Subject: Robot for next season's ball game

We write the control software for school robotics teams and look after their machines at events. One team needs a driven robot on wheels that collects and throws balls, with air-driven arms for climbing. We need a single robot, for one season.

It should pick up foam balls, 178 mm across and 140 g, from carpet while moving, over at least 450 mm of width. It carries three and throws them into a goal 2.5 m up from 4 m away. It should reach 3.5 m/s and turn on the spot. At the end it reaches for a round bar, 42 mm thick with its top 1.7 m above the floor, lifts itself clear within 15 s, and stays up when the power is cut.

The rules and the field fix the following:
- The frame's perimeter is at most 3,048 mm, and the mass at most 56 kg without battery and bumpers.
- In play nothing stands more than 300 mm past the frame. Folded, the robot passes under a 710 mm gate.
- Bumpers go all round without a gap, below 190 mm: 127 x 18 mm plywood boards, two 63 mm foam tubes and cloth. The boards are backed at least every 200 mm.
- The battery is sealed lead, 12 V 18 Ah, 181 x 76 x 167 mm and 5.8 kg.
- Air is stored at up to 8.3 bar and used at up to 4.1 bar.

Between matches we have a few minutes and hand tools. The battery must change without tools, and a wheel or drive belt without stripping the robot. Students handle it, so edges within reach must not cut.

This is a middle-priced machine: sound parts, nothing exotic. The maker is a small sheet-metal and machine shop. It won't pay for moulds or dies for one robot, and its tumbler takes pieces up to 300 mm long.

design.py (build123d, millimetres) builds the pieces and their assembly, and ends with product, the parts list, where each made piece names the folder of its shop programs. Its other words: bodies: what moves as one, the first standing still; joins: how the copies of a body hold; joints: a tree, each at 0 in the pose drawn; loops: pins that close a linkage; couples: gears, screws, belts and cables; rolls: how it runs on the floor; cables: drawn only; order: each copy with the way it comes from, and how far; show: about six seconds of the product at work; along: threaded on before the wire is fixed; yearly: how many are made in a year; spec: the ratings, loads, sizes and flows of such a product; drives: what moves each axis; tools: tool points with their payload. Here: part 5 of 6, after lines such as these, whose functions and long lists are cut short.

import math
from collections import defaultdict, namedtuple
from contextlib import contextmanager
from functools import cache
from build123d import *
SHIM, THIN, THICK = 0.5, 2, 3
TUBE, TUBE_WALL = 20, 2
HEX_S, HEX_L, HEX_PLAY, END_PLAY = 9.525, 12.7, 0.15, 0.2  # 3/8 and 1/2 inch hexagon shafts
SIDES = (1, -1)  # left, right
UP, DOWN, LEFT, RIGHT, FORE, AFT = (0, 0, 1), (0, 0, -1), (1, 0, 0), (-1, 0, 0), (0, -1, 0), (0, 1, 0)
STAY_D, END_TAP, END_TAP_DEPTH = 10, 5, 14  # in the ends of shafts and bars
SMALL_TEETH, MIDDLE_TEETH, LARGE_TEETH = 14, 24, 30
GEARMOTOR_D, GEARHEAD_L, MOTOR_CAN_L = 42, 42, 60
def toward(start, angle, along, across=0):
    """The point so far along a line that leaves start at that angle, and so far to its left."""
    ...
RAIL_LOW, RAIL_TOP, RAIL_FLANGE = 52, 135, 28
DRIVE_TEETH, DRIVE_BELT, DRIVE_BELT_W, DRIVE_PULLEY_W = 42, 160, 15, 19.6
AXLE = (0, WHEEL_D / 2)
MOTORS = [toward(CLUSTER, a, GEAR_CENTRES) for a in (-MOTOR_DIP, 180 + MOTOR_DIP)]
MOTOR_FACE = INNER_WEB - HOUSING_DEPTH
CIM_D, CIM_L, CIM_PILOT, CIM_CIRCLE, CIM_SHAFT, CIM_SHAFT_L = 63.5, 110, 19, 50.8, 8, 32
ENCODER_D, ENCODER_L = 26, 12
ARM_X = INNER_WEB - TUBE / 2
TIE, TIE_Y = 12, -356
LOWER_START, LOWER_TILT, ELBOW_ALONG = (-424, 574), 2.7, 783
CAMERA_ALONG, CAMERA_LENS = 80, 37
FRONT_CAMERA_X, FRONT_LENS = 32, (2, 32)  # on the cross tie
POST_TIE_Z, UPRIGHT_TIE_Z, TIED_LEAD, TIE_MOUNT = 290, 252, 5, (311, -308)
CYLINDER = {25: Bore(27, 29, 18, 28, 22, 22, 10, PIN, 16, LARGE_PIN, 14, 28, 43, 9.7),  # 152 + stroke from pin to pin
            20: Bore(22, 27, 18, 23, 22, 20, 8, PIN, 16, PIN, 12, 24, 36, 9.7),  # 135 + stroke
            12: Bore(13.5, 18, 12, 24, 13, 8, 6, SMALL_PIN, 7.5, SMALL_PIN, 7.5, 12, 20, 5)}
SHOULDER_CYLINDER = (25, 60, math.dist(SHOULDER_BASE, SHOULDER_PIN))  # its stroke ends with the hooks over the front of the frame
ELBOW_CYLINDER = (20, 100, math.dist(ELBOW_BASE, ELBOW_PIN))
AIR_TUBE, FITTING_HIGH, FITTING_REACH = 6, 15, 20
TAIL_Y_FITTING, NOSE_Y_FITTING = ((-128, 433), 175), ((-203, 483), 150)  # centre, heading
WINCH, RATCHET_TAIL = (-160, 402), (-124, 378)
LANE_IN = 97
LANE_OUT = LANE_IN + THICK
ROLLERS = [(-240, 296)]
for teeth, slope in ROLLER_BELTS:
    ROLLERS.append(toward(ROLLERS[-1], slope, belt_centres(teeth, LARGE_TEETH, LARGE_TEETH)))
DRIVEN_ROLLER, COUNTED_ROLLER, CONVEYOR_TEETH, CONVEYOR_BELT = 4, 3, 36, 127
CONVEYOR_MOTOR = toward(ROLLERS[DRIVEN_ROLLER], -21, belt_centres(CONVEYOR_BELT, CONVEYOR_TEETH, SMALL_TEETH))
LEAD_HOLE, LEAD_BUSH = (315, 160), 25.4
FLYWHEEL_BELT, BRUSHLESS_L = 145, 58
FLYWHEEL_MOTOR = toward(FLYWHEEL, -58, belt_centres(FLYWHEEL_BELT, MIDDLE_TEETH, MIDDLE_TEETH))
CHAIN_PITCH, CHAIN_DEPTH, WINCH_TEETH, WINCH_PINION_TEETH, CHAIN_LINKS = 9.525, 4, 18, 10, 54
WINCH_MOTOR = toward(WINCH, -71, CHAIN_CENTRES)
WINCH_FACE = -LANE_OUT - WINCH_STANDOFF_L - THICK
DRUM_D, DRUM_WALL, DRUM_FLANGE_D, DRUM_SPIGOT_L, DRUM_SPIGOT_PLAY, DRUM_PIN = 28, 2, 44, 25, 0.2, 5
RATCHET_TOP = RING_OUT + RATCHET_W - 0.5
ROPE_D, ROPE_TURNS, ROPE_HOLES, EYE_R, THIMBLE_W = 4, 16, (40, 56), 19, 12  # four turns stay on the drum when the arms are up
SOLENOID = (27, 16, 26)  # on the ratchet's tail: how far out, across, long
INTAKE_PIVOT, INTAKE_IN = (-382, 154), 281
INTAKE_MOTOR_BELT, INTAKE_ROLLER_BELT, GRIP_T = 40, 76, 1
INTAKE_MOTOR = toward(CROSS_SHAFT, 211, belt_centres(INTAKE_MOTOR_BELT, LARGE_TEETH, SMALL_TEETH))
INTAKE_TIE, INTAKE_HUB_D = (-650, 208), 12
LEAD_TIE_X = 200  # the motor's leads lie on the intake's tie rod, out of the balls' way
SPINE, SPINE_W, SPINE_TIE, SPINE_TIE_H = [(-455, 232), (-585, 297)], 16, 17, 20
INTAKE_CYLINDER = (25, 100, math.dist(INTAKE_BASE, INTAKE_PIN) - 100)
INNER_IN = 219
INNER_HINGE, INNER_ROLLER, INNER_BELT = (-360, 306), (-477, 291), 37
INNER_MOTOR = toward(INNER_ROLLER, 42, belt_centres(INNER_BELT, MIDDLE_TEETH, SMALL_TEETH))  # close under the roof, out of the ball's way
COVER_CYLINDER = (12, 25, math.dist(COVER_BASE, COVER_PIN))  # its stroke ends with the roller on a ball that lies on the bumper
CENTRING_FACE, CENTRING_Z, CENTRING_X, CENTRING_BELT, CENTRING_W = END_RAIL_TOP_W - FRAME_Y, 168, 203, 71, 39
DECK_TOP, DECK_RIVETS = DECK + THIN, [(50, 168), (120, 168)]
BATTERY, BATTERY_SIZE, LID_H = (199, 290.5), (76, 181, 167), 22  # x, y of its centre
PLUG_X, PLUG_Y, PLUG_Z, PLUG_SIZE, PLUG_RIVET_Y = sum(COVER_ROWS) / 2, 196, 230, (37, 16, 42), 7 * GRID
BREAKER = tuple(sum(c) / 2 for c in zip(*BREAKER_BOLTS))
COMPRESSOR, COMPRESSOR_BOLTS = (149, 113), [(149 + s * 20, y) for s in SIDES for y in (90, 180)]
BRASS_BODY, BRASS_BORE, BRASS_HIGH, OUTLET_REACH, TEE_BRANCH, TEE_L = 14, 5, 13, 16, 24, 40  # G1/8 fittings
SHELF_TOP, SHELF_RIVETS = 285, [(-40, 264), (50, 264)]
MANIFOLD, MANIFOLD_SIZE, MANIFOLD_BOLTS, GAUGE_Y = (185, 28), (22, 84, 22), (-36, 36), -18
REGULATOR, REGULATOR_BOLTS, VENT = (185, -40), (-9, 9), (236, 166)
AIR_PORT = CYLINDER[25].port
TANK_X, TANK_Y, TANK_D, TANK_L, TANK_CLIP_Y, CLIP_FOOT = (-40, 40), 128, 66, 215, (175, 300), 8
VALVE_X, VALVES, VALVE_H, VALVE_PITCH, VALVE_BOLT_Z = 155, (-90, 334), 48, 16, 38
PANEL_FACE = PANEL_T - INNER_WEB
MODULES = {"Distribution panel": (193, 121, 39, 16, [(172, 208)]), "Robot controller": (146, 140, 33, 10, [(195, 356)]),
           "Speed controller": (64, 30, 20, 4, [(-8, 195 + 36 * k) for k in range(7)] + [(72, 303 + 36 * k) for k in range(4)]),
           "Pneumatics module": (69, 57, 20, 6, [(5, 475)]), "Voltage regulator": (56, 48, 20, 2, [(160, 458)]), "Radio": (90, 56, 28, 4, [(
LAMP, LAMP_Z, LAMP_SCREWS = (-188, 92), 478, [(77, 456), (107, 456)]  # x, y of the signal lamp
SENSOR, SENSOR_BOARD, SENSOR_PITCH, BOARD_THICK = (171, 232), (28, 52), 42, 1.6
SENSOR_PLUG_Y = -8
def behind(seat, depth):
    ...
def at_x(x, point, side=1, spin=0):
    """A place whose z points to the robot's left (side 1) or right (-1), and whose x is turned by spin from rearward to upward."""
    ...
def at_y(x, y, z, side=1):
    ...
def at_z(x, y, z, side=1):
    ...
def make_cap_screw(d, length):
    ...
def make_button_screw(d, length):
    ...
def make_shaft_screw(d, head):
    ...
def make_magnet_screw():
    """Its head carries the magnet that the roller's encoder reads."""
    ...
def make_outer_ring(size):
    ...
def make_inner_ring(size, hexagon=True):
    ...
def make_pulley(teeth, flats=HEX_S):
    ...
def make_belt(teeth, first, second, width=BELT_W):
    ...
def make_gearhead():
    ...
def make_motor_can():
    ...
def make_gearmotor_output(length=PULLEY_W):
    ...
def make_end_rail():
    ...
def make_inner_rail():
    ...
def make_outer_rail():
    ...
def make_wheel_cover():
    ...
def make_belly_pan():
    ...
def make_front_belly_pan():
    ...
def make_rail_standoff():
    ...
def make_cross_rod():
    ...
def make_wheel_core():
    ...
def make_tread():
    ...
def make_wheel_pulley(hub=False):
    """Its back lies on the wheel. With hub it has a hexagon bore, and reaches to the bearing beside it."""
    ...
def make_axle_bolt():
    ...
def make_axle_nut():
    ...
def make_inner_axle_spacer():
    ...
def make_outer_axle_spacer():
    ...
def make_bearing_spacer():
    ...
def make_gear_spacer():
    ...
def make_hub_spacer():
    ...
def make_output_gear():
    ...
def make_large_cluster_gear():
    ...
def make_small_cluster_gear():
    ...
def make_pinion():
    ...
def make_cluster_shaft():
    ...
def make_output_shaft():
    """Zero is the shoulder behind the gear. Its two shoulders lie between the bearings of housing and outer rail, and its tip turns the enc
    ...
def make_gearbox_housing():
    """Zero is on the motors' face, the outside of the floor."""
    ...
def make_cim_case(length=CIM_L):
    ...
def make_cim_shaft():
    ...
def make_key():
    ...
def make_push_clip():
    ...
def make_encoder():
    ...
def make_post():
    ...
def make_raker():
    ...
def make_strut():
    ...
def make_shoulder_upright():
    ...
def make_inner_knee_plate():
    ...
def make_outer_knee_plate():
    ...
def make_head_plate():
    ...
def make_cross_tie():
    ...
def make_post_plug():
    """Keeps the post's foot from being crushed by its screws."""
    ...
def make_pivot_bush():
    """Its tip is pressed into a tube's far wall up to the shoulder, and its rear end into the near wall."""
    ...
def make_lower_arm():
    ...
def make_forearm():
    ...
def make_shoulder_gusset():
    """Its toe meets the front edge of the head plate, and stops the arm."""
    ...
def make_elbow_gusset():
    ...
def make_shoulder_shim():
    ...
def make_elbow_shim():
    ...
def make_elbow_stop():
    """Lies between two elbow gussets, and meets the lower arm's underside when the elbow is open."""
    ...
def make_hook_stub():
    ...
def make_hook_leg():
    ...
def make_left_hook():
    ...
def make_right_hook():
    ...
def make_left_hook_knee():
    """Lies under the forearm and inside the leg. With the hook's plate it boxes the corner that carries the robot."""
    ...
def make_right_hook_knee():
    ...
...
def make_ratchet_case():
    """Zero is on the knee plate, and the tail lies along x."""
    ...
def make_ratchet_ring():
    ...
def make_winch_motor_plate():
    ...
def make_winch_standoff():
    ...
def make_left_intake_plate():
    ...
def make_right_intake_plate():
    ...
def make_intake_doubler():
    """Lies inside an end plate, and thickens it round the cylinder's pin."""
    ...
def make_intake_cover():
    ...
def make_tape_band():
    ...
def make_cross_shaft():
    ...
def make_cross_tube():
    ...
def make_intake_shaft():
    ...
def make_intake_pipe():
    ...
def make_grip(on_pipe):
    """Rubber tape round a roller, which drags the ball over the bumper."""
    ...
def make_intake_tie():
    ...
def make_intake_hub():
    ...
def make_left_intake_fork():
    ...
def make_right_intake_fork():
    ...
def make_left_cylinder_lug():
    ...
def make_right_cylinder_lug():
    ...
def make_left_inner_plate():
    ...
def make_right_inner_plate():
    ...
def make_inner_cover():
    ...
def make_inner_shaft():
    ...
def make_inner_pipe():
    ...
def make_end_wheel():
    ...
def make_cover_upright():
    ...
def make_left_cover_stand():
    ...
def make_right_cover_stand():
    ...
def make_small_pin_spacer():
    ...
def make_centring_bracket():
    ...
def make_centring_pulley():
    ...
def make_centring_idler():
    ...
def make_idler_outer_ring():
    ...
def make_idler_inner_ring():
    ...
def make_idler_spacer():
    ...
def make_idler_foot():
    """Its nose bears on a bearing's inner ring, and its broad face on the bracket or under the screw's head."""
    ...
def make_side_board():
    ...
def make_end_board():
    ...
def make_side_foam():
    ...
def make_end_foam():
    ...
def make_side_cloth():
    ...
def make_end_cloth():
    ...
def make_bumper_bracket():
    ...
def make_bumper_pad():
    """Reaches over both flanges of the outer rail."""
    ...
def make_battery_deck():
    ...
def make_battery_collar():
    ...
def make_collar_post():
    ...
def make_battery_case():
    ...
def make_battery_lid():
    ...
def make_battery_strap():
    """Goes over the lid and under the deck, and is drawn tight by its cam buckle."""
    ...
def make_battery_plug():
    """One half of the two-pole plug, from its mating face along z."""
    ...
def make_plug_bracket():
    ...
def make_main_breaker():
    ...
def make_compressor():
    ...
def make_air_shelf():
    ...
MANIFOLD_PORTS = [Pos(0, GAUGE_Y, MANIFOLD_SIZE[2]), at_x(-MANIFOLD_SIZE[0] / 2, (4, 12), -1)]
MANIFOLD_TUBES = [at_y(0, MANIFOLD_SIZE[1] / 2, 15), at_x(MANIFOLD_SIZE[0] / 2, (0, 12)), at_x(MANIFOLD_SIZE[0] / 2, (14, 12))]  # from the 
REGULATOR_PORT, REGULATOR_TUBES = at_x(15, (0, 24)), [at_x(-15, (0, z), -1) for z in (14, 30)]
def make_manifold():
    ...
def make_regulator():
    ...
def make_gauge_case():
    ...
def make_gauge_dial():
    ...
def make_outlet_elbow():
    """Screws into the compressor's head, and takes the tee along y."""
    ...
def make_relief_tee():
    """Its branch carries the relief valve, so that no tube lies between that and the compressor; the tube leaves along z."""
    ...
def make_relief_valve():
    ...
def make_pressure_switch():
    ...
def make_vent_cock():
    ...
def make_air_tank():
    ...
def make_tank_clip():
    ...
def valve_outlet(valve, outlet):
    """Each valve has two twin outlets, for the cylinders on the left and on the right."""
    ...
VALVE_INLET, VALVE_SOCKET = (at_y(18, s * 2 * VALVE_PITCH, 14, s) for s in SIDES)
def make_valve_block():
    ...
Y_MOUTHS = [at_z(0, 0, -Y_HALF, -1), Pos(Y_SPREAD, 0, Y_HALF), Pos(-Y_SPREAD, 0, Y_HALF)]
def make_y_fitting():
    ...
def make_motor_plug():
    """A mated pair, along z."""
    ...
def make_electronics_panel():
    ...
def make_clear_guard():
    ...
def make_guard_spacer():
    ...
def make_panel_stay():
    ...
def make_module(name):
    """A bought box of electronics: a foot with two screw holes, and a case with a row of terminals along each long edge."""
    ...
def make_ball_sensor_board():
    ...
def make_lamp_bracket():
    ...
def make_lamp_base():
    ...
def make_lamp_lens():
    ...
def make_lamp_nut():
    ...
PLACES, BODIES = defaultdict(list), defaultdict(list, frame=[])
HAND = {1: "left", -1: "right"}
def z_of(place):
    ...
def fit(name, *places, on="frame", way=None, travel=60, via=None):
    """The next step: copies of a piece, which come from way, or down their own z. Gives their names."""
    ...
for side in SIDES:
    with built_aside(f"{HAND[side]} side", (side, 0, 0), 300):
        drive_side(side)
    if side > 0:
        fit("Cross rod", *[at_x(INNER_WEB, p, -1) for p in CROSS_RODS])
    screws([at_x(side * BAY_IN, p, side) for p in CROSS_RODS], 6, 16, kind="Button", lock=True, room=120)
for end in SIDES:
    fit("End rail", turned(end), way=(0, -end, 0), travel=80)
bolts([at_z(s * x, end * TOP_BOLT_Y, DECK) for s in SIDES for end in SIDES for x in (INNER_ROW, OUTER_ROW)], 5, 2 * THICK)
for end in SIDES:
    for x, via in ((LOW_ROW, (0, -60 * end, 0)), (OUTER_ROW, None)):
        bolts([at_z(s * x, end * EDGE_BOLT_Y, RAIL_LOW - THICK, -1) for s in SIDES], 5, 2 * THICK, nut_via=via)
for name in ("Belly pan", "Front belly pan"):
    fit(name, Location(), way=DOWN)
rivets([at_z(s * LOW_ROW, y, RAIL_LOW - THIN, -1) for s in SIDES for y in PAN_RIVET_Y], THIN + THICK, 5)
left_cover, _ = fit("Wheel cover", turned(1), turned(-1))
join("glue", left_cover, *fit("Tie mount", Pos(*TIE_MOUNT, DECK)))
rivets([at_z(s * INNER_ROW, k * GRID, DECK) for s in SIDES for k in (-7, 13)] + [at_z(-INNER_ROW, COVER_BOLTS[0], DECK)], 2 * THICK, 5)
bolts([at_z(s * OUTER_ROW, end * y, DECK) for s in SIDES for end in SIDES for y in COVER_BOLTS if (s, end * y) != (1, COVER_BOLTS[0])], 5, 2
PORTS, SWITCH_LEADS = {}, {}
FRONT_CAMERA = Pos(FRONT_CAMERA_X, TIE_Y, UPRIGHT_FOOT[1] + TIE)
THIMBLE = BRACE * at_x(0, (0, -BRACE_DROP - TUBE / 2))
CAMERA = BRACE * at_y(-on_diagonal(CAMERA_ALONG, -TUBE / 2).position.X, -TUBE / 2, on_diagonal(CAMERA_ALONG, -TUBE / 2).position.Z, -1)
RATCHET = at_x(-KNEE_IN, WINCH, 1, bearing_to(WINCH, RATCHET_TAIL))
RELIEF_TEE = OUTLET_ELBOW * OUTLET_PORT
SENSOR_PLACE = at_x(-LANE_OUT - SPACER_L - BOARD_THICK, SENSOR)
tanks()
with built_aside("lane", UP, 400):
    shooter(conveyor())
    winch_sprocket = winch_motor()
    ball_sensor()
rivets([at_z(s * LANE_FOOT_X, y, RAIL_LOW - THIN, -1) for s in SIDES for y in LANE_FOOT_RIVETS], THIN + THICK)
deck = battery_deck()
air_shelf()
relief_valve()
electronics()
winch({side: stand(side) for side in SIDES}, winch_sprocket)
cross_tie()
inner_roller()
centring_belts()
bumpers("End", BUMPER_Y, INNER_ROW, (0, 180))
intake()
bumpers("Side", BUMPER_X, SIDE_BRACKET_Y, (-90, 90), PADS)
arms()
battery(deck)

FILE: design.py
# ================================================================ tubes and cables
# Rails
#   12 V, 120 A: battery -> plug -> main breaker, which is the stop switch -> distribution panel, in 16 mm2
#   12 V, 40 A breaker each, which passes a surge of 100 A for some seconds: distribution panel -> eleven speed controllers, in 4 mm2
#   12 V, 10 A fuse: robot controller; 12 V, 20 A fuse: pneumatics module and voltage regulator; 12 V, 2 A: voltage regulator -> radio
#   5 V, 2 A: robot controller -> encoders, reed switches, ball sensor and cameras
#   7.9 bar, 8.3 at most: compressor -> brass elbow and tee with the relief valve -> manifold with gauge, switch and vent -> two tanks -> regulator; 4.1 bar: regulator -> valves
# Drivers and inputs
#   speed controllers 1 to 4: drive motors; 5, 6: centring belts; 7: winch, with its encoder; 8: intake; 9: inner roller; 10: conveyor; 11: flywheel, with its encoder
#   pneumatics module: compressor (17 A), pressure switch, the ratchet's solenoid, and the valves' seven coils in two four-core leads
#   without power, the valves of shoulders and elbows close and hold the arms, the intake's stays as it is, and the light inner cover shuts
#   robot controller: three encoders, two reed switches, ball sensor, two cameras (USB), signal lamp, radio (Ethernet), and the CAN bus through all the drivers
CABLES = []
RED, BLACK, ORANGE = "#c81e28 plastic", "black plastic", "#ff5a14 plastic"
MAIN_LEAD, MOTOR_LEAD, THIN_LEAD, SIGNAL_LEAD = 8, 4, 2, 3


def cable(d, finish, *way):
    """way: terminals (places with z out of them) and points; a body's name holds for those that follow it. At a plug on the way, a second cable begins."""
    body, stations = "frame", []
    for k, item in enumerate(way):
        if isinstance(item, str):
            body = item
        else:
            stations.append((body, item))
            if isinstance(item, Location) and len(stations) > 1 and way[k + 1:]:
                cable(d, finish, body, *way[k + 1:])
                break
    points = [item.position if isinstance(item, Location) else Vector(item) for _, item in stations]
    through = []
    for k, (body, item) in enumerate(stations):
        if isinstance(item, Location):
            heading = Vector(z_of(item)) * (-1 if k else 1)
        else:
            heading = (points[k] - points[k - 1]).normalized() + (points[k + 1] - points[k]).normalized()
        through.append([body, [round(c, 1) for c in points[k]], [round(c, 3) for c in heading.normalized()]])
    CABLES.append({"d": d, "finish": finish, "through": through})


def strand(route, u, v=0):
    """One strand of a bundle: its route, moved by u and v across it."""
    points, across, result = [Vector(p) for p in route], Vector(1, 0.01, 0), []
    for k, point in enumerate(points):
        heading = (points[min(k + 1, len(points) - 1)] - points[max(k - 1, 0)]).normalized()
        across = (across - heading * across.dot(heading)).normalized()
        result.append(tuple(point + across * u + heading.cross(across) * v))
    return result


def sided(side, *points):
    return [(side * x, y, z) for x, y, z in points]


def before(place, distance):
    return tuple((place * Pos(0, 0, distance)).position)


# ---------------------------------------------------------------- air
def tube(*way):
    cable(AIR_TUBE, ORANGE, *way)


def y_fitting(side, point, heading, on, way):
    """Gives its stem's mouth, then the inner and the outer branch's."""
    place = Plane((side * ARM_X, *point), x_dir=(-side, 0, 0), z_dir=(0, *toward((0, 0), heading, 1))).location
    fit("Y fitting", place, on=on, way=way, travel=15)
    return [place * mouth * Pos(0, 0, -9) for mouth in Y_MOUTHS]


VALVE_PLACE = at_x(VALVE_X, VALVES)
TUBES_ACROSS = [(226, -84, 268), (205, -108, 205), (168, -134, 135), (130, -130, 84), (80, -122, 72), (0, -122, 72), (-80, -122, 72), (-135, -130, 84), (-172, -134, 130)]


def from_valve(valve, side, line):
    """Line 0 opens the cylinders and line 1 closes them. The right side's tubes cross under the ramp."""
    outlet = VALVE_PLACE * valve_outlet(valve, line + 1 - side)
    if side > 0:
        return [outlet]
    x, y, z = outlet.position
    return [outlet, (x + 38 - 6.5 * valve, y, z - 25), *strand(TUBES_ACROSS, 6.5 * (1.5 - valve), 6.5 * (0.5 - line))]


def arm_tubes(side):
    hand, arm = HAND[side], f"{HAND[side]} lower arm"
    for line, (place, down) in enumerate(((TAIL_Y_FITTING, [(242, -84, 392)]), (NOSE_Y_FITTING, [(221, -150, 462), (226, -88, 444), (244, -68, 396)]))):
        stem, *branches = y_fitting(side, *place, "frame", UP)
        rise = [] if side > 0 else [(-205 - 7 * line, -130, 185), (-220 - 7 * line, -130, 250), (-228 - 7 * line, -112 + 7 * line, 340)]
        tube(*from_valve(0, side, line), *rise, *sided(side, *down[::-1]), stem)
        for mouth, where in zip(branches, ("inner", "outer")):
            tube(mouth, *PORTS[f"{hand} {where} shoulder cylinder"][line])

    for line, point in enumerate(((-30, 566), (45, 570))):
        hanging = side > 0 and line == 0
        stem, *branches = y_fitting(side, (-45, 530) if hanging else point, 80 if hanging else 3, arm, (-side, 0, 0))
        foot = strand([(246, -140, 305), (250, -172, 255), (230, -200, 236), (203, -194, 262)], 0, 7 * line) if side > 0 else [(-192, -152 - 7 * line, 185), (-198, -172 - 7 * line, 245)]
        post = strand(sided(side, (201, -182, 310), (201, -190, 362), (201, -232, 402), (202, -318, 484), (203, -352, 501), (201, -384, 512), (206, -390, 542)), 0, 6.5 * (0.5 - line))
        under = [(side * (ARM_X + 3.3 - 6.6 * line), *toward(LOWER_START, LOWER_TILT, s, -TUBE / 2 - 5)) for s in (70, 118, 175, 232)]
        loop = [(230, -145, 556), (240, -112, 510), (232, -74, 476)] if hanging else []
        tube(*from_valve(1, side, line), *foot, *post, arm, *under, *loop, stem)
        for mouth, where, out in zip(branches, ("inner", "outer"), (-1, 1)):
            round_tail = sided(side, (ARM_X + 48 * out, 125, 597), (ARM_X + 46 * out, 178, 632)) if line else sided(side, (ARM_X + 25 * out, -25 if hanging else 22, 586))
            tube(arm, mouth, *round_tail, *PORTS[f"{hand} {where} elbow cylinder"][line])


for side in SIDES:
    arm_tubes(side)
for side, valve, name, routes in (
        (1, 2, "cover", ([(228, -116, 290), (205, -128, 225), (186, -165, 180)], [(234, -104, 288), (200, -118, 215), (172, -165, 190), (184, -220, 188)])),
        (-1, 2, "cover", ([(-186, -160, 168)], [(-172, -165, 170), (-184, -220, 186)])),
        (1, 3, "intake", ([(250, -112, 285), (296, -116, 228), (318, -100, 198)], [(256, -108, 272), (272, -165, 222), (312, -190, 192), (320, -224, 200)])),
        (-1, 3, "intake", ([(-215, -128, 165), (-262, -130, 196), (-310, -132, 196), (-324, -104, 190)], [(-225, -131, 180), (-258, -131, 262), (-285, -165, 272), (-318, -215, 230)]))):
    for line, route in enumerate(routes):
        tube(*from_valve(valve, side, line), *route, *PORTS[f"{HAND[side]} {name} cylinder"][line])

manifold_tubes = [Pos(*MANIFOLD, SHELF_TOP) * seat for seat in MANIFOLD_TUBES]
regulator_tubes = [Pos(*REGULATOR, SHELF_TOP) * seat for seat in REGULATOR_TUBES]
tank_ends = [[at_y(x, y, RAIL_LOW + CLIP_FOOT + TANK_D / 2, way) for y, way in ((TANK_Y - 8, -1), (TANK_Y + TANK_L + 8, 1))] for x in TANK_X]
TO_TANKS = [(190, -40, 205), (150, -80, 150), (105, -84, 100), (55, -70, 92), (38, -20, 92)]
tube(RELIEF_TEE * Pos(0, 0, TEE_L), (179, 139, 268), (189, 146, 287), (196, 131, 305), manifold_tubes[0])
tube(manifold_tubes[1], (220, 18, 272), *strand(TO_TANKS, 0, 3.3), tank_ends[1][0])
tube(tank_ends[1][1], (0, 388, 93), tank_ends[0][1])
tube(tank_ends[0][0], (-20, 30, 92), *strand(TO_TANKS, 0, -3.3)[3::-1], (128, 0, 215), (116, 70, 252), (116, 92, 282), (116, 58, 308), (135, -25, 302), regulator_tubes[0])
tube(regulator_tubes[1], (144, -38, 335), (152, -38, 385), (165, -60, 398), VALVE_PLACE * VALVE_INLET)
tube(manifold_tubes[2], (222, 60, 270), (200, 130, 190), (192, 158, 153), at_x(VENT[0] - 20, (VENT[1], DECK_TOP + 7), -1))

# ---------------------------------------------------------------- power
ACROSS = [(186, 6, 172), (145, 0, 142), (105, 0, 128), (0, 0, 128), (-105, 0, 128), (-140, 4, 146)]  # over the drive motors, under the ramp


def terminal(name, way, row, copy=0):
    """The floor of a terminal on a module's upper (row 1) or lower edge, counted from the front."""
    length, width, high, ways, centres = MODULES[name]
    return at_x(PANEL_FACE, centres[copy]) * Pos((length - 24) / ways * (way - (ways - 1) / 2), row * (width / 2 - 4), high - 5)


def jumper(d, finish, start, end, rise=0, *past):
    """A lead from one terminal of the panel to another, arched over the modules; past: points of the side view."""
    middle = (start.position + end.position) / 2
    cable(d, finish, start, *[(PANEL_FACE + 60 + rise, *point) for point in past or [(middle.Y, middle.Z)]], end)


poles = [Pos(BATTERY[0] + 24, BATTERY[1] + s * (BATTERY_SIZE[1] / 2 - 14), DECK_TOP + BATTERY_SIZE[2] - 7) * at_x(8, (0, 0), 1) for s in SIDES]
plug_ends = [[at_z(PLUG_X + s * PLUG_SIZE[0] / 4, PLUG_Y - PLUG_SIZE[1] / 2, PLUG_Z + end * (PLUG_SIZE[2] - 10), end) for s in SIDES] for end in SIDES]
studs = [Pos(BREAKER[0] - s * 12, BREAKER[1] + s * 26, DECK_TOP + 24) for s in SIDES]
cable(MAIN_LEAD, RED, poles[0], (272, 362, 312), (300, 330, 345), (306, 215, 330), before(plug_ends[0][0], 22), plug_ends[0][0])
cable(MAIN_LEAD, BLACK, poles[1], (256, 236, 308), (262, 285, 316), (292, 318, 322), (316, 280, 318), (292, 222, 314), before(plug_ends[0][1], 22), plug_ends[0][1])
cable(MAIN_LEAD, RED, plug_ends[1][0], (308, 186, 174), (322, 166, 164), (328, 138, 192), (300, 138, 205), studs[0])
cable(MAIN_LEAD, RED, studs[1], (300, 74, 186), (240, 44, 178), *strand(ACROSS, 4.5), (-148, 60, 215), (-152, 90, 258), terminal("Distribution panel", 0, 1))
cable(MAIN_LEAD, BLACK, plug_ends[1][1], (285, 186, 178), (266, 176, 166), (260, 150, 174), (258, 100, 172), (236, 32, 174), *strand(ACROSS, -4.5), (-150, 60, 150), terminal("Distribution panel", 0, -1))


def tabs(face, length=GEARHEAD_L + MOTOR_CAN_L + 6, spread=14):
    """The two terminals at a motor's back."""
    return [behind(face * Pos(s * spread, 0), length) for s in SIDES]


def motor_plug(point, heading, on, way):
    place = Plane(point, x_dir=Vector(way).cross(Vector(heading)), z_dir=heading).location
    fit("Motor plug", place, on=on, way=way, travel=15)
    return [[place * at_z(s * 3.5, 0, 7 * end, end) for end in (-1, 1)] for s in SIDES]


FRONT_WAY = [(-165, -45, 172), (-135, -84, 135), (-100, -88, 92)]
REAR_WAY = [(-160, 45, 180), (-135, 86, 130), (-100, 88, 92)]
LEFT_FRONT = FRONT_WAY + [(60, -98, 84), (135, -105, 88), (178, -165, 112), (196, -212, 145)]
TO_UPRIGHT = LEFT_FRONT[:-1] + [(215, -205, 138), (248, -245, 156), (254, -295, 170)]
UNDER_RAMP = [(-150, 185, 305), (-138, 270, 225), (-122, LEAD_HOLE[0] - 3, LEAD_HOLE[1] + 5), (-80, *LEAD_HOLE)]
intake_plug = motor_plug((293, -512, 222), (0, -1, -0.2), "intake", LEFT)
inner_plug = motor_plug((197, -402, 353), RIGHT, "inner cover", UP)
# each motor's terminals, the bundle that its leads follow and their place in it, and what is left of the way of lead 0 and lead 1
MOTOR_LEADS = [(tabs(at_x(side * MOTOR_FACE, centre, side, 90), CIM_L, 20), route, 4.3 * side, lambda k, side=side, y=centre[0]: [(side * 52, y * 1.5, 116 - 34 * k)])
               for side in SIDES for centre, route in zip(MOTORS, (REAR_WAY, FRONT_WAY))]
MOTOR_LEADS += [
    (tabs(at_y(CENTRING_X, CENTRING_FACE, CENTRING_Z, -1)), LEFT_FRONT, 0, lambda k: []),
    (tabs(at_y(-CENTRING_X, CENTRING_FACE, CENTRING_Z, -1)), [(-165, -45, 200), (-160, -100, 165), (-170, -170, 150), (-196, -212, 152)], 0, lambda k: []),
    (tabs(at_x(WINCH_FACE, WINCH_MOTOR)), [(-180, -48, 330), (-225, -62, 280), (-272, -84, 248)], 0, lambda k: []),
    (tabs(at_x(INTAKE_IN, INTAKE_MOTOR)), TO_UPRIGHT + [(284, -335, 172), (296, -368, 186)], 4.3,
     lambda k: ["intake", (292, -408, 218 + 4.5 * k), (286.5, -448, 226 + 4.5 * k), (286.5, -472, 235 + 4.5 * k), *intake_plug[k], (293, -548, 202 + 4.5 * k), (277, -574, 198 + 4.5 * k), (272, -614, 204 + 5 * k), (250, -640 - 4 * k, 214 + 3 * k),
                *[(LEAD_TIE_X + s * 15, *toward(INTAKE_TIE, 90, (STAY_D + TIED_LEAD) / 2, 4.4 * (k - 0.5))) for s in SIDES], (156, -638 - 12 * k, 221), (153, -619 - 20 * k, 235)]),
    (tabs(at_x(INNER_IN, INNER_MOTOR)), TO_UPRIGHT + [(250, -324, 215), (252, -330, 280), (256, -342, 318)], -4.3,
     lambda k: ["inner cover", (242, -374 - 6 * k, 346), *inner_plug[k], (166, -405 - 6 * k, 360), (152, -409 - 6 * k, 346), (136, -408 - 5 * k, 328), (100, -412 - 5 * k, 326), (88, -428 - 24 * k, 322)]),
    (tabs(at_x(LANE_IN, CONVEYOR_MOTOR)), UNDER_RAMP, 2.3, lambda k: [(-50, 345 - 6 * k, 225), (-40, 392 - 18 * k, 252)]),
    (tabs(at_x(-LANE_IN, FLYWHEEL_MOTOR, -1), BRUSHLESS_L, 20), UNDER_RAMP, -2.3, lambda k: [(-30, 318, 166 + 6 * k), (-10, 368 - 30 * k, 186)])]
for n, (ends, route, across, rest) in enumerate(MOTOR_LEADS):
    for k, (finish, row) in enumerate(((RED, 1), (BLACK, -1))):
        fuse, inlet = terminal("Distribution panel", n + 1, row), terminal("Speed controller", 2, row, n)
        jumper(MOTOR_LEAD, finish, fuse, inlet, 2 * n + 5 * k, (fuse.position.Y - 25, 252 - 85 * k), (70 + 2 * n, 256 - 50 * k), (inlet.position.Y + 12, inlet.position.Z - 15 * (n > 1)))
        output = terminal("Speed controller", 0, row, n)
        cable(MOTOR_LEAD, finish, output, (PANEL_FACE + 48 + n, output.position.Y + 2, output.position.Z - 22), *strand(route, 4.3 * (k - 0.5), across), *rest(k), ends[k])

for row, d, finish in ((1, MOTOR_LEAD, "white plastic"), (-1, SIGNAL_LEAD, BLACK)):  # the flywheel motor's third phase and its encoder
    start = terminal("Speed controller", 3, row, len(MOTOR_LEADS) - 1)
    cable(d, finish, start, (PANEL_FACE + 62, start.position.Y + 8, start.position.Z - 22), *strand(UNDER_RAMP, 6.4 * row), (-40, 332, 160 + 4 * row), (-12, 345 + 10 * row, 190 + 18 * row),
          behind(at_x(-LANE_IN, FLYWHEEL_MOTOR, -1) * Pos(0, -20 * row), BRUSHLESS_L))

start = terminal("Speed controller", 3, -1, 6)  # the winch's encoder
cable(SIGNAL_LEAD, BLACK, start, (PANEL_FACE + 62, start.position.Y - 4, start.position.Z - 26), (-172, -42, 330), (-182, -62, 272), at_x(WINCH_FACE, WINCH_MOTOR, 1, 60) * at_x(GEARMOTOR_D / 2, (0, 6 - GEARHEAD_L)))

for finish, row in ((RED, 1), (BLACK, -1)):
    jumper(THIN_LEAD, finish, terminal("Distribution panel", 14, row), terminal("Robot controller", 9, row))
    jumper(THIN_LEAD, finish, terminal("Distribution panel", 13, row), terminal("Voltage regulator", 0, row), 12, (226, 300), (170, 400))
    jumper(SIGNAL_LEAD, finish, terminal("Distribution panel", 12, row), terminal("Pneumatics module", 5, row), 22, (212, 300), (70, 440))
    jumper(THIN_LEAD, finish, terminal("Voltage regulator", 1, row), terminal("Radio", 0, row), -15)
    cable(THIN_LEAD, finish, terminal("Robot controller", 0, row), (-168, 125, 370 + 45 * row), at_z(LAMP[0] + 5 * row, LAMP[1], LAMP_Z - 24, -1))
    cable(SIGNAL_LEAD, finish, terminal("Pneumatics module", 3, row), (-150, 8, 420), (-138, 10 + 2 * row, 220), *strand(ACROSS, 2 * row, -6.5)[:1:-1],
          (135, 8 + 2 * row, 150), at_y(COMPRESSOR[0] + 8 * row, COMPRESSOR[1] - 75, DECK_TOP + 20, -1))
    cable(THIN_LEAD, finish, terminal("Pneumatics module", 2, row), (-145, 0, 420), (-132, 2 + 2 * row, 220), *strand(ACROSS, 7 * row, -6)[:1:-1], (116, 14, 170), (112 + row, 72, 250), (110 + row, 80, 290),
          (112, MANIFOLD[1] + 14 + 6 * row, 300), Pos(*MANIFOLD, SHELF_TOP) * MANIFOLD_PORTS[1] * Pos(6 * row, 0, 44))
    cable(SIGNAL_LEAD, finish, terminal("Pneumatics module", 1, row), (-140, -8, 420), (-128, -8 + 2 * row, 220), *strand(ACROSS, 2 * row, 7)[:1:-1], (145, -28 + 2 * row, 165), (168, -68 + 2 * row, 245),
          VALVE_PLACE * VALVE_SOCKET * Pos(3 * row, 0, -2))
    cable(THIN_LEAD, finish, terminal("Pneumatics module", 0, row), (-178, -40, 440 + 3 * row), (-160, -58 + 2 * row, 372), (-148, -104, 366 + 3 * row),
          RATCHET * Pos(SOLENOID[0], 3 * row, RATCHET_TOP + SOLENOID[2]))

# ---------------------------------------------------------------- signals
bus = [("Robot controller", 1, 0), *[("Speed controller", 1, n) for n in (7, 8, 9, 10)], ("Pneumatics module", 4, 0), *[("Speed controller", 1, n) for n in range(6, -1, -1)], ("Distribution panel", 15, 0)]
for (name, way, copy), (next_name, next_way, next_copy) in zip(bus, bus[1:]):
    start, end = terminal(name, way, 1, copy), terminal(next_name, next_way, -1, next_copy)
    jumper(THIN_LEAD, "#2c9a78 plastic", start, end, -18 * (name == next_name))
jumper(5, "#3c3cb4 plastic", terminal("Robot controller", 8, 1), terminal("Radio", 3, -1))
for way, side in enumerate(SIDES, 2):
    cable(SIGNAL_LEAD, BLACK, terminal("Robot controller", way, -1), (-135, 140, 240), (-122, 96, 120), (-90, 84, 72), (-55 + 60 * (side > 0), 50, 64), (side * 90, 0, 62),
          at_x(side * (MOTOR_FACE - ENCODER_L), (0, AXLE[1] - 13), -side))

cable(SIGNAL_LEAD, BLACK, terminal("Robot controller", 4, -1), (-128, 120, 235), (-122, 20, 165), *strand(ACROSS, 11, -3)[4:1:-1], (120, 22, 165), (116, 84, 240), (136, 96, 300),
      at_x(LANE_OUT + 22, ROLLERS[COUNTED_ROLLER]))
cable(SIGNAL_LEAD, BLACK, terminal("Robot controller", 5, -1), (-150, 195, 255), SENSOR_PLACE * at_x(SENSOR_BOARD[0] / 2, (SENSOR_PLUG_Y, 4)))
TO_SWITCHES = [(-168, 216, 280), (-156, 196, 250), (-146, 150, 232), (-142, 60, 200), (-148, -40, 186), (-166, -110, 176)]
for n, (name, route) in enumerate((("cover", [(-178, -180, 174), (-208, -218, 178)]), ("intake", [(-200, -126, 172), (-248, -128, 176), (-262, -180, 215)]))):
    cable(SIGNAL_LEAD, BLACK, terminal("Robot controller", 6 + n, -1), *strand(TO_SWITCHES, 3.4 * n), *route, *SWITCH_LEADS[f"right {name} cylinder"])
cable(SIGNAL_LEAD, BLACK, terminal("Robot controller", 3, 1), (-152, 60, 412), (-170, -60, 448), (-168, -130, 456), (-152, -210, 458), (-150, -290, 474), (-125, -332, 488), (-80, -340, 490), (-30, -338, 492), (10, -316, 516),
      FRONT_CAMERA * at_y(0, FRONT_LENS[0] + 20, FRONT_LENS[1]))
cable(SIGNAL_LEAD, BLACK, terminal("Robot controller", 2, 1), (-160, 60, 405), (-185, -80, 335), (-196, -165, 335), (-196, -200, 386), (-200, -262, 420), (-199, -322, 480), (-197, -384, 508), (-203, -396, 540),
      "right lower arm", (-ARM_X, -360, 556), (-ARM_X, -192, 563), (-ARM_X, 0, 558), (-ARM_X, 110, 578), (-ARM_X, 250, 591), (-204, 318, 588), (-202, 356, 566),
      "forearms", (-202, 388, 600), (-203, 372, 645), (-ARM_X, 290, 652), (-ARM_X, 100, 643), (-208, 10, 640), (-198, -25, 612), (-150, -36, 592), (-136, -92, 600), CAMERA * at_y(CAMERA_LENS, 15, 13))

cable(ROPE_D, BLACK, at_y(0, WINCH[0], WINCH[1] - DRUM_D / 2 - 1.5 * ROPE_D), (0, -130, 386), "forearms", THIMBLE * Rot(0, 0, 200) * at_x(EYE_R + ROPE_D / 2, (0, 0)))


if __name__ == "__main__":
    assembly = Compound(children=[
        *[at * make_outer_ring(HEX_S) for at in PLACES["Small bearing outer ring"]],  # Small bearing outer ring
        *[at * make_inner_ring(HEX_S) for at in PLACES["Small bearing inner ring"]],  # Small bearing inner ring
        *[at * make_outer_ring(HEX_S) for at in PLACES["Round bearing outer ring"]],  # Round bearing outer ring
        *[at * make_inner_ring(HEX_S, False) for at in PLACES["Round bearing inner ring"]],  # Round bearing inner ring
        *[at * make_outer_ring(HEX_L) for at in PLACES["Large bearing outer ring"]],  # Large bearing outer ring
        *[at * make_inner_ring(HEX_L) for at in PLACES["Large bearing inner ring"]],  # Large bearing inner ring
        *[at * make_shaft_screw(END_TAP, 13) for at in PLACES["Shaft screw"]],  # Shaft screw
        *[at * make_shaft_screw(6, 17) for at in PLACES["Large shaft screw"]],  # Large shaft screw
        *[at * make_magnet_screw() for at in PLACES["Magnet screw"]],  # Magnet screw
        *[at * make_pulley(SMALL_TEETH) for at in PLACES["Small pulley"]],  # Small pulley
        *[at * make_pulley(MIDDLE_TEETH) for at in PLACES["Middle pulley"]],  # Middle pulley
        *[at * make_pulley(LARGE_TEETH) for at in PLACES["Large pulley"]],  # Large pulley
        *[at * make_end_rail() for at in PLACES["End rail"]],  # End rail
        *[at * make_inner_rail() for at in PLACES["Inner rail"]],  # Inner rail
        *[at * make_outer_rail() for at in PLACES["Outer rail"]],  # Outer rail
        *[at * make_wheel_cover() for at in PLACES["Wheel cover"]],  # Wheel cover
        *[at * make_belly_pan() for at in PLACES["Belly pan"]],  # Belly pan
        *[at * make_front_belly_pan() for at in PLACES["Front belly pan"]],  # Front belly pan
        *[at * make_rail_standoff() for at in PLACES["Rail standoff"]],  # Rail standoff
        *[at * make_cross_rod() for at in PLACES["Cross rod"]],  # Cross rod
        *[at * make_inner_axle_spacer() for at in PLACES["Inner axle spacer"]],  # Inner axle spacer
        *[at * make_outer_axle_spacer() for at in PLACES["Outer axle spacer"]],  # Outer axle spacer
        *[at * make_bearing_spacer() for at in PLACES["Bearing spacer"]],  # Bearing spacer
        *[at * make_gear_spacer() for at in PLACES["Gear spacer"]],  # Gear spacer
        *[at * make_hub_spacer() for at in PLACES["Hub spacer"]],  # Hub spacer
        *[at * make_gearbox_housing() for at in PLACES["Gearbox housing"]],  # Gearbox housing
        *[at * make_pinion() for at in PLACES["Pinion"]],  # Pinion
        *[at * make_large_cluster_gear() for at in PLACES["Large cluster gear"]],  # Large cluster gear
        *[at * make_small_cluster_gear() for at in PLACES["Small cluster gear"]],  # Small cluster gear
        *[at * make_output_gear() for at in PLACES["Output gear"]],  # Output gear
        *[at * make_cluster_shaft() for at in PLACES["Cluster shaft"]],  # Cluster shaft
        *[at * make_output_shaft() for at in PLACES["Output shaft"]],  # Output shaft
        *[at * make_wheel_core() for at in PLACES["Wheel core"]],  # Wheel core
        *[at * make_tread() for at in PLACES["Wheel tread"]],  # Wheel tread
        *[at * make_wheel_pulley() for at in PLACES["Wheel pulley"]],  # Wheel pulley
        *[at * make_wheel_pulley(True) for at in PLACES["Hub pulley"]],  # Hub pulley
        *[at * make_belt(DRIVE_BELT, DRIVE_TEETH, DRIVE_TEETH, DRIVE_BELT_W) for at in PLACES["Drive belt"]],  # Drive belt
        *[at * make_axle_bolt() for at in PLACES["Axle bolt"]],  # Axle bolt
        *[at * make_axle_nut() for at in PLACES["Axle nut"]],  # Axle nut
        *[at * make_cim_case() for at in PLACES["Drive motor"]],  # Drive motor
        *[at * make_cim_shaft() for at in PLACES["Drive motor shaft"]],  # Drive motor shaft
        *[at * make_key() for at in PLACES["Key"]],  # Key
        *[at * make_push_clip() for at in PLACES["Push clip"]],  # Push clip
        *[at * make_encoder() for at in PLACES["Drive encoder"]],  # Drive encoder
        *[at * make_post() for at in PLACES["Post"]],  # Post
        *[at * make_post_plug() for at in PLACES["Post plug"]],  # Post plug
        *[at * make_raker() for at in PLACES["Raker"]],  # Raker
        *[at * make_strut() for at in PLACES["Strut"]],  # Strut
        *[at * make_shoulder_upright() for at in PLACES["Shoulder upright"]],  # Shoulder upright
        *[at * make_inner_knee_plate() for at in PLACES["Inner knee plate"]],  # Inner knee plate
        *[at * make_outer_knee_plate() for at in PLACES["Outer knee plate"]],  # Outer knee plate
        *[at * make_head_plate() for at in PLACES["Head plate"]],  # Head plate
        *[at * make_cross_tie() for at in PLACES["Cross tie"]],  # Cross tie
        *[at * make_pivot_bush() for at in PLACES["Pivot bush"]],  # Pivot bush
        *[at * make_lower_arm() for at in PLACES["Lower arm"]],  # Lower arm
        *[at * make_forearm() for at in PLACES["Forearm"]],  # Forearm
        *[at * make_shoulder_gusset() for at in PLACES["Shoulder gusset"]],  # Shoulder gusset
        *[at * make_elbow_gusset() for at in PLACES["Elbow gusset"]],  # Elbow gusset
        *[at * make_shoulder_shim() for at in PLACES["Shoulder shim"]],  # Shoulder shim
        *[at * make_elbow_shim() for at in PLACES["Elbow shim"]],  # Elbow shim
        *[at * make_elbow_stop() for at in PLACES["Elbow stop"]],  # Elbow stop
        *[at * make_hook_stub() for at in PLACES["Hook stub"]],  # Hook stub
        *[at * make_hook_leg() for at in PLACES["Hook leg"]],  # Hook leg
        *[at * make_left_hook() for at in PLACES["Left hook"]],  # Left hook
        *[at * make_right_hook() for at in PLACES["Right hook"]],  # Right hook
        *[at * make_left_hook_knee() for at in PLACES["Left hook knee"]],  # Left hook knee
        *[at * make_right_hook_knee() for at in PLACES["Right hook knee"]],  # Right hook knee
        *[at * make_under_hanger() for at in PLACES["Under hanger"]],  # Under hanger
        *[at * make_under_strap() for at in PLACES["Under strap"]],  # Under strap
        *[at * make_brace_hanger() for at in PLACES["Brace hanger"]],  # Brace hanger
        *[at * make_brace_strap() for at in PLACES["Brace strap"]],  # Brace strap
        *[at * make_brace_diagonal() for at in PLACES["Brace diagonal"]],  # Brace diagonal
        *[at * make_brace_bar() for at in PLACES["Brace bar"]],  # Brace bar
        *[at * make_rope_thimble() for at in PLACES["Rope thimble"]],  # Rope thimble
        *[at * make_rope_eye() for at in PLACES["Rope eye"]],  # Rope eye
        *[at * make_short_pin_spacer() for at in PLACES["Short pin spacer"]],  # Short pin spacer
        *[at * make_pin_spacer() for at in PLACES["Pin spacer"]],  # Pin spacer
        *[at * make_long_pin_spacer() for at in PLACES["Long pin spacer"]],  # Long pin spacer
        *[at * make_large_pin_spacer() for at in PLACES["Large pin spacer"]],  # Large pin spacer
        *[at * make_camera() for at in PLACES["Camera"]],  # Camera
        *[at * make_camera_screw() for at in PLACES["Camera screw"]],  # Camera screw
        *[at * make_front_camera() for at in PLACES["Front camera"]],  # Front camera
        *[at * make_front_lens() for at in PLACES["Front camera lens"]],  # Front camera lens
        *[at * make_cable_tie() for at in PLACES["Cable tie"]],  # Cable tie
        *[at * make_cable_tie(TUBE + 2 * THICK) for at in PLACES["Post cable tie"]],  # Post cable tie
        *[at * make_cable_tie(TUBE + THIN) for at in PLACES["Upright cable tie"]],  # Upright cable tie
        *[at * make_cable_tie(SPINE_TIE_H, SPINE_W + TIED_LEAD) for at in PLACES["Intake cable tie"]],  # Intake cable tie
        *[at * make_cable_tie(STAY_D, STAY_D + TIED_LEAD) for at in PLACES["Lead cable tie"]],  # Lead cable tie
        *[at * make_cable_tie(TIE, TIE + THIN) for at in PLACES["Camera cable tie"]],  # Camera cable tie
        *[at * make_tie_mount() for at in PLACES["Tie mount"]],  # Tie mount
        *[at * make_barrel(SHOULDER_CYLINDER) for at in PLACES["Shoulder cylinder barrel"]],  # Shoulder cylinder barrel
        *[at * make_piston_rod(SHOULDER_CYLINDER) for at in PLACES["Shoulder cylinder rod"]],  # Shoulder cylinder rod
        *[at * make_tail_cap(25) for at in PLACES["Shoulder cylinder tail cap"]],  # Shoulder cylinder tail cap
        *[at * make_nose_cap(25) for at in PLACES["Shoulder cylinder nose cap"]],  # Shoulder cylinder nose cap
        *[at * make_barrel(ELBOW_CYLINDER) for at in PLACES["Elbow cylinder barrel"]],  # Elbow cylinder barrel
        *[at * make_piston_rod(ELBOW_CYLINDER) for at in PLACES["Elbow cylinder rod"]],  # Elbow cylinder rod
        *[at * make_tail_cap(20) for at in PLACES["Elbow cylinder tail cap"]],  # Elbow cylinder tail cap
        *[at * make_nose_cap(20) for at in PLACES["Elbow cylinder nose cap"]],  # Elbow cylinder nose cap
        *[at * make_elbow_fitting(AIR_PORT) for at in PLACES["Elbow fitting"]],  # Elbow fitting
        *[at * make_elbow_fitting(CYLINDER[12].port) for at in PLACES["Small elbow fitting"]],  # Small elbow fitting
        *[at * make_reed_switch() for at in PLACES["Reed switch"]],  # Reed switch
        *[at * make_switch_tie(25) for at in PLACES["Intake switch tie"]],  # Intake switch tie
        *[at * make_switch_tie(12) for at in PLACES["Cover switch tie"]],  # Cover switch tie
        *[at * make_left_lane_side() for at in PLACES["Left lane side"]],  # Left lane side
        *[at * make_right_lane_side() for at in PLACES["Right lane side"]],  # Right lane side
        *[at * make_lane_bar() for at in PLACES["Lane bar"]],  # Lane bar
        *[at * make_lane_tie() for at in PLACES["Lane tie"]],  # Lane tie
        *[at * make_ramp() for at in PLACES["Ramp"]],  # Ramp
        *[at * make_hood() for at in PLACES["Hood"]],  # Hood
        *[at * make_left_hood_side() for at in PLACES["Left hood side"]],  # Left hood side
        *[at * make_right_hood_side() for at in PLACES["Right hood side"]],  # Right hood side
        *[at * make_shooter_base() for at in PLACES["Shooter base"]],  # Shooter base
        *[at * make_lead_bush() for at in PLACES["Lead bush"]],  # Lead bush
        *[at * make_left_wing() for at in PLACES["Left wing"]],  # Left wing
        *[at * make_right_wing() for at in PLACES["Right wing"]],  # Right wing
        *[at * make_conveyor_pipe() for at in PLACES["Yellow conveyor pipe"]],  # Yellow conveyor pipe
        *[at * make_conveyor_pipe() for at in PLACES["White conveyor pipe"]],  # White conveyor pipe
        *[at * make_conveyor_pipe() for at in PLACES["Black conveyor pipe"]],  # Black conveyor pipe
        *[at * make_roller_plug() for at in PLACES["Roller plug"]],  # Roller plug
        *[at * make_roller_pulley() for at in PLACES["Roller pulley"]],  # Roller pulley
        *[at * make_conveyor_shaft() for at in PLACES["Conveyor shaft"]],  # Conveyor shaft
        *[at * make_driven_conveyor_shaft() for at in PLACES["Driven conveyor shaft"]],  # Driven conveyor shaft
        *[at * make_flywheel_shaft() for at in PLACES["Flywheel shaft"]],  # Flywheel shaft
        *[at * make_inertia_disc() for at in PLACES["Inertia disc"]],  # Inertia disc
        *[at * make_short_flywheel_spacer() for at in PLACES["Short flywheel spacer"]],  # Short flywheel spacer
        *[at * make_long_flywheel_spacer() for at in PLACES["Long flywheel spacer"]],  # Long flywheel spacer
        *[at * make_winch_shaft() for at in PLACES["Winch shaft"]],  # Winch shaft
        *[at * make_winch_drum() for at in PLACES["Winch drum"]],  # Winch drum
        *[at * make_drum_hub() for at in PLACES["Drum hub"]],  # Drum hub
        *[at * make_drum_pin() for at in PLACES["Drum pin"]],  # Drum pin
        *[at * make_winch_spacer() for at in PLACES["Winch spacer"]],  # Winch spacer
        *[at * make_winch_motor_plate() for at in PLACES["Winch motor plate"]],  # Winch motor plate
        *[at * make_winch_standoff() for at in PLACES["Winch standoff"]],  # Winch standoff
        *[at * make_belt(53, LARGE_TEETH, LARGE_TEETH) for at in PLACES["Roller belt 53"]],  # Roller belt 53
        *[at * make_belt(56, LARGE_TEETH, LARGE_TEETH) for at in PLACES["Roller belt 56"]],  # Roller belt 56
        *[at * make_belt(68, LARGE_TEETH, LARGE_TEETH) for at in PLACES["Roller belt 68"]],  # Roller belt 68
        *[at * make_belt(78, LARGE_TEETH, LARGE_TEETH) for at in PLACES["Roller belt 78"]],  # Roller belt 78
        *[at * make_belt(CONVEYOR_BELT, CONVEYOR_TEETH, SMALL_TEETH) for at in PLACES["Conveyor belt"]],  # Conveyor belt
        *[at * make_belt(FLYWHEEL_BELT, MIDDLE_TEETH, MIDDLE_TEETH) for at in PLACES["Flywheel belt"]],  # Flywheel belt
        *[at * make_pulley(CONVEYOR_TEETH) for at in PLACES["Conveyor pulley"]],  # Conveyor pulley
        *[at * make_pulley(MIDDLE_TEETH, HEX_L) for at in PLACES["Flywheel pulley"]],  # Flywheel pulley
        *[at * make_motor_pulley() for at in PLACES["Motor pulley"]],  # Motor pulley
        *[at * make_roller_encoder() for at in PLACES["Roller encoder"]],  # Roller encoder
        *[at * make_flywheel() for at in PLACES["Maroon flywheel"]],  # Maroon flywheel
        *[at * make_flywheel() for at in PLACES["Yellow flywheel"]],  # Yellow flywheel
        *[at * make_cim_case(BRUSHLESS_L) for at in PLACES["Flywheel motor"]],  # Flywheel motor
        *[at * make_cim_shaft() for at in PLACES["Flywheel motor shaft"]],  # Flywheel motor shaft
        *[at * make_gearhead() for at in PLACES["Conveyor gearhead"]],  # Conveyor gearhead
        *[at * make_motor_can() for at in PLACES["Conveyor motor"]],  # Conveyor motor
        *[at * make_gearmotor_output() for at in PLACES["Conveyor output"]],  # Conveyor output
        *[at * make_gearhead() for at in PLACES["Winch gearhead"]],  # Winch gearhead
        *[at * make_motor_can() for at in PLACES["Winch motor"]],  # Winch motor
        *[at * make_gearmotor_output() for at in PLACES["Winch output"]],  # Winch output
        *[at * make_sprocket(WINCH_PINION_TEETH, HEX_S) for at in PLACES["Small sprocket"]],  # Small sprocket
        *[at * make_sprocket(WINCH_TEETH, HEX_L) for at in PLACES["Large sprocket"]],  # Large sprocket
        *[at * make_chain() for at in PLACES["Winch chain"]],  # Winch chain
        *[at * make_rope_coil() for at in PLACES["Rope coil"]],  # Rope coil
        *[at * make_ratchet_case() for at in PLACES["Ratchet case"]],  # Ratchet case
        *[at * make_ratchet_ring() for at in PLACES["Ratchet ring"]],  # Ratchet ring
        *[at * make_left_intake_plate() for at in PLACES["Left intake plate"]],  # Left intake plate
        *[at * make_right_intake_plate() for at in PLACES["Right intake plate"]],  # Right intake plate
        *[at * make_intake_doubler() for at in PLACES["Intake doubler"]],  # Intake doubler
        *[at * make_intake_cover() for at in PLACES["Intake cover"]],  # Intake cover
        *[at * make_cross_shaft() for at in PLACES["Cross shaft"]],  # Cross shaft
        *[at * make_cross_tube() for at in PLACES["Cross tube"]],  # Cross tube
        *[at * make_intake_shaft() for at in PLACES["Intake shaft"]],  # Intake shaft
        *[at * make_intake_pipe() for at in PLACES["Intake pipe"]],  # Intake pipe
        *[at * make_intake_tie() for at in PLACES["Intake tie"]],  # Intake tie
        *[at * make_intake_hub() for at in PLACES["Intake hub"]],  # Intake hub
        *[at * make_left_intake_fork() for at in PLACES["Left intake fork"]],  # Left intake fork
        *[at * make_right_intake_fork() for at in PLACES["Right intake fork"]],  # Right intake fork
        *[at * make_left_cylinder_lug() for at in PLACES["Left cylinder lug"]],  # Left cylinder lug
        *[at * make_right_cylinder_lug() for at in PLACES["Right cylinder lug"]],  # Right cylinder lug
        *[at * make_left_inner_plate() for at in PLACES["Left inner plate"]],  # Left inner plate
        *[at * make_right_inner_plate() for at in PLACES["Right inner plate"]],  # Right inner plate
        *[at * make_inner_cover() for at in PLACES["Inner cover"]],  # Inner cover
        *[at * make_inner_shaft() for at in PLACES["Inner shaft"]],  # Inner shaft
        *[at * make_inner_pipe() for at in PLACES["Inner pipe"]],  # Inner pipe
        *[at * make_cover_upright() for at in PLACES["Cover upright"]],  # Cover upright
        *[at * make_left_cover_stand() for at in PLACES["Left cover stand"]],  # Left cover stand
        *[at * make_right_cover_stand() for at in PLACES["Right cover stand"]],  # Right cover stand
        *[at * make_small_pin_spacer() for at in PLACES["Small pin spacer"]],  # Small pin spacer
        *[at * make_centring_bracket() for at in PLACES["Centring bracket"]],  # Centring bracket
        *[at * make_centring_pulley() for at in PLACES["Centring pulley"]],  # Centring pulley
        *[at * make_centring_idler() for at in PLACES["Centring idler"]],  # Centring idler
        *[at * make_idler_outer_ring() for at in PLACES["Idler bearing outer ring"]],  # Idler bearing outer ring
        *[at * make_idler_inner_ring() for at in PLACES["Idler bearing inner ring"]],  # Idler bearing inner ring
        *[at * make_idler_spacer() for at in PLACES["Idler spacer"]],  # Idler spacer
        *[at * make_idler_foot() for at in PLACES["Idler foot"]],  # Idler foot
        *[at * make_grip(make_intake_pipe) for at in PLACES["Intake grip"]],  # Intake grip
        *[at * make_grip(make_inner_pipe) for at in PLACES["Inner grip"]],  # Inner grip
        *[at * make_tape_band() for at in PLACES["Tape band"]],  # Tape band
        *[at * make_end_wheel() for at in PLACES["End wheel"]],  # End wheel
        *[at * make_belt(INTAKE_MOTOR_BELT, LARGE_TEETH, SMALL_TEETH) for at in PLACES["Intake motor belt"]],  # Intake motor belt
        *[at * make_belt(INTAKE_ROLLER_BELT, LARGE_TEETH, MIDDLE_TEETH) for at in PLACES["Intake roller belt"]],  # Intake roller belt
        *[at * make_belt(INNER_BELT, MIDDLE_TEETH, SMALL_TEETH) for at in PLACES["Inner belt"]],  # Inner belt
        *[at * make_belt(CENTRING_BELT, MIDDLE_TEETH, MIDDLE_TEETH) for at in PLACES["Centring belt"]],  # Centring belt
        *[at * make_gearhead() for at in PLACES["Roller gearhead"]],  # Roller gearhead
        *[at * make_motor_can() for at in PLACES["Roller motor"]],  # Roller motor
        *[at * make_gearmotor_output() for at in PLACES["Roller output"]],  # Roller output
        *[at * make_gearhead() for at in PLACES["Centring gearhead"]],  # Centring gearhead
        *[at * make_motor_can() for at in PLACES["Centring motor"]],  # Centring motor
        *[at * make_gearmotor_output(CENTRING_W) for at in PLACES["Centring output"]],  # Centring output
        *[at * make_barrel(INTAKE_CYLINDER) for at in PLACES["Intake cylinder barrel"]],  # Intake cylinder barrel
        *[at * make_piston_rod(INTAKE_CYLINDER) for at in PLACES["Intake cylinder rod"]],  # Intake cylinder rod
        *[at * make_tail_cap(25) for at in PLACES["Intake cylinder tail cap"]],  # Intake cylinder tail cap
        *[at * make_nose_cap(25) for at in PLACES["Intake cylinder nose cap"]],  # Intake cylinder nose cap
        *[at * make_barrel(COVER_CYLINDER) for at in PLACES["Cover cylinder barrel"]],  # Cover cylinder barrel
        *[at * make_piston_rod(COVER_CYLINDER) for at in PLACES["Cover cylinder rod"]],  # Cover cylinder rod
        *[at * make_tail_cap(12) for at in PLACES["Cover cylinder tail cap"]],  # Cover cylinder tail cap
        *[at * make_nose_cap(12) for at in PLACES["Cover cylinder nose cap"]],  # Cover cylinder nose cap
        *[at * make_side_board() for at in PLACES["Side bumper board"]],  # Side bumper board
        *[at * make_end_board() for at in PLACES["End bumper board"]],  # End bumper board
        *[at * make_side_foam() for at in PLACES["Side bumper foam"]],  # Side bumper foam
        *[at * make_end_foam() for at in PLACES["End bumper foam"]],  # End bumper foam
        *[at * make_side_cloth() for at in PLACES["Side bumper cloth"]],  # Side bumper cloth
        *[at * make_end_cloth() for at in PLACES["End bumper cloth"]],  # End bumper cloth
        *[at * make_bumper_bracket() for at in PLACES["Bumper bracket"]],  # Bumper bracket
        *[at * make_bumper_pad() for at in PLACES["Bumper pad"]],  # Bumper pad
        *[at * make_battery_deck() for at in PLACES["Battery deck"]],  # Battery deck
        *[at * make_battery_collar() for at in PLACES["Battery collar"]],  # Battery collar
        *[at * make_collar_post() for at in PLACES["Collar post"]],  # Collar post
        *[at * make_plug_bracket() for at in PLACES["Plug bracket"]],  # Plug bracket
        *[at * make_air_shelf() for at in PLACES["Air shelf"]],  # Air shelf
        *[at * make_electronics_panel() for at in PLACES["Electronics panel"]],  # Electronics panel
        *[at * make_clear_guard() for at in PLACES["Clear guard"]],  # Clear guard
        *[at * make_guard_spacer() for at in PLACES["Guard spacer"]],  # Guard spacer
        *[at * make_panel_stay() for at in PLACES["Panel stay"]],  # Panel stay
        *[at * make_lamp_bracket() for at in PLACES["Lamp bracket"]],  # Lamp bracket
        *[at * make_battery_case() for at in PLACES["Battery case"]],  # Battery case
        *[at * make_battery_lid() for at in PLACES["Battery lid"]],  # Battery lid
        *[at * make_battery_strap() for at in PLACES["Battery strap"]],  # Battery strap
        *[at * make_battery_plug() for at in PLACES["Battery plug"]],  # Battery plug
        *[at * make_battery_plug() for at in PLACES["Battery socket"]],  # Battery socket
        *[at * make_y_fitting() for at in PLACES["Y fitting"]],  # Y fitting
        *[at * make_motor_plug() for at in PLACES["Motor plug"]],  # Motor plug
        *[at * make_ball_sensor_board() for at in PLACES["Ball sensor board"]],  # Ball sensor board
        *[at * make_main_breaker() for at in PLACES["Main breaker"]],  # Main breaker
        *[at * make_compressor() for at in PLACES["Compressor"]],  # Compressor
        *[at * make_manifold() for at in PLACES["Air manifold"]],  # Air manifold
        *[at * make_regulator() for at in PLACES["Regulator"]],  # Regulator
        *[at * make_gauge_case() for at in PLACES["Gauge case"]],  # Gauge case
        *[at * make_gauge_dial() for at in PLACES["Gauge dial"]],  # Gauge dial
        *[at * make_outlet_elbow() for at in PLACES["Outlet elbow"]],  # Outlet elbow
        *[at * make_relief_tee() for at in PLACES["Relief tee"]],  # Relief tee
        *[at * make_relief_valve() for at in PLACES["Relief valve"]],  # Relief valve
        *[at * make_pressure_switch() for at in PLACES["Pressure switch"]],  # Pressure switch
        *[at * make_vent_cock() for at in PLACES["Vent cock"]],  # Vent cock
        *[at * make_air_tank() for at in PLACES["Air tank"]],  # Air tank
        *[at * make_tank_clip() for at in PLACES["Tank clip"]],  # Tank clip
        *[at * make_valve_block() for at in PLACES["Valve block"]],  # Valve block
        *[at * make_module("Distribution panel") for at in PLACES["Distribution panel"]],  # Distribution panel
        *[at * make_module("Robot controller") for at in PLACES["Robot controller"]],  # Robot controller
        *[at * make_module("Speed controller") for at in PLACES["Speed controller"]],  # Speed controller
        *[at * make_module("Pneumatics module") for at in PLACES["Pneumatics module"]],  # Pneumatics module
        *[at * make_module("Voltage regulator") for at in PLACES["Voltage regulator"]],  # Voltage regulator
        *[at * make_module("Radio") for at in PLACES["Radio"]],  # Radio
        *[at * make_lamp_base() for at in PLACES["Signal lamp base"]],  # Signal lamp base
        *[at * make_lamp_lens() for at in PLACES["Signal lamp lens"]],  # Signal lamp lens
        *[at * make_lamp_nut() for at in PLACES["Signal lamp nut"]],  # Signal lamp nut
        *[at * make_button_screw(4, 10) for at in PLACES["Button screw M4x10, nylon patch"]],  # Button screw M4x10, nylon patch
        *[at * make_button_screw(4, 10) for at in PLACES["Button screw M4x10, thread lock"]],  # Button screw M4x10, thread lock
        *[at * make_button_screw(4, 12) for at in PLACES["Button screw M4x12"]],  # Button screw M4x12
        *[at * make_button_screw(4, 16) for at in PLACES["Button screw M4x16"]],  # Button screw M4x16
        *[at * make_button_screw(4, 25) for at in PLACES["Button screw M4x25"]],  # Button screw M4x25
        *[at * make_button_screw(5, 12) for at in PLACES["Button screw M5x12, thread lock"]],  # Button screw M5x12, thread lock
        *[at * make_button_screw(5, 16) for at in PLACES["Button screw M5x16"]],  # Button screw M5x16
        *[at * make_button_screw(5, 16) for at in PLACES["Button screw M5x16, nylon patch"]],  # Button screw M5x16, nylon patch
        *[at * make_button_screw(5, 35) for at in PLACES["Button screw M5x35"]],  # Button screw M5x35
        *[at * make_button_screw(6, 16) for at in PLACES["Button screw M6x16, thread lock"]],  # Button screw M6x16, thread lock
        *[at * make_cap_screw(4, 8) for at in PLACES["Cap screw M4x8, nylon patch"]],  # Cap screw M4x8, nylon patch
        *[at * make_cap_screw(4, 12) for at in PLACES["Cap screw M4x12"]],  # Cap screw M4x12
        *[at * make_cap_screw(4, 16) for at in PLACES["Cap screw M4x16"]],  # Cap screw M4x16
        *[at * make_cap_screw(4, 25) for at in PLACES["Cap screw M4x25"]],  # Cap screw M4x25
        *[at * make_cap_screw(4, 40) for at in PLACES["Cap screw M4x40"]],  # Cap screw M4x40
        *[at * make_cap_screw(5, 12) for at in PLACES["Cap screw M5x12, thread lock"]],  # Cap screw M5x12, thread lock
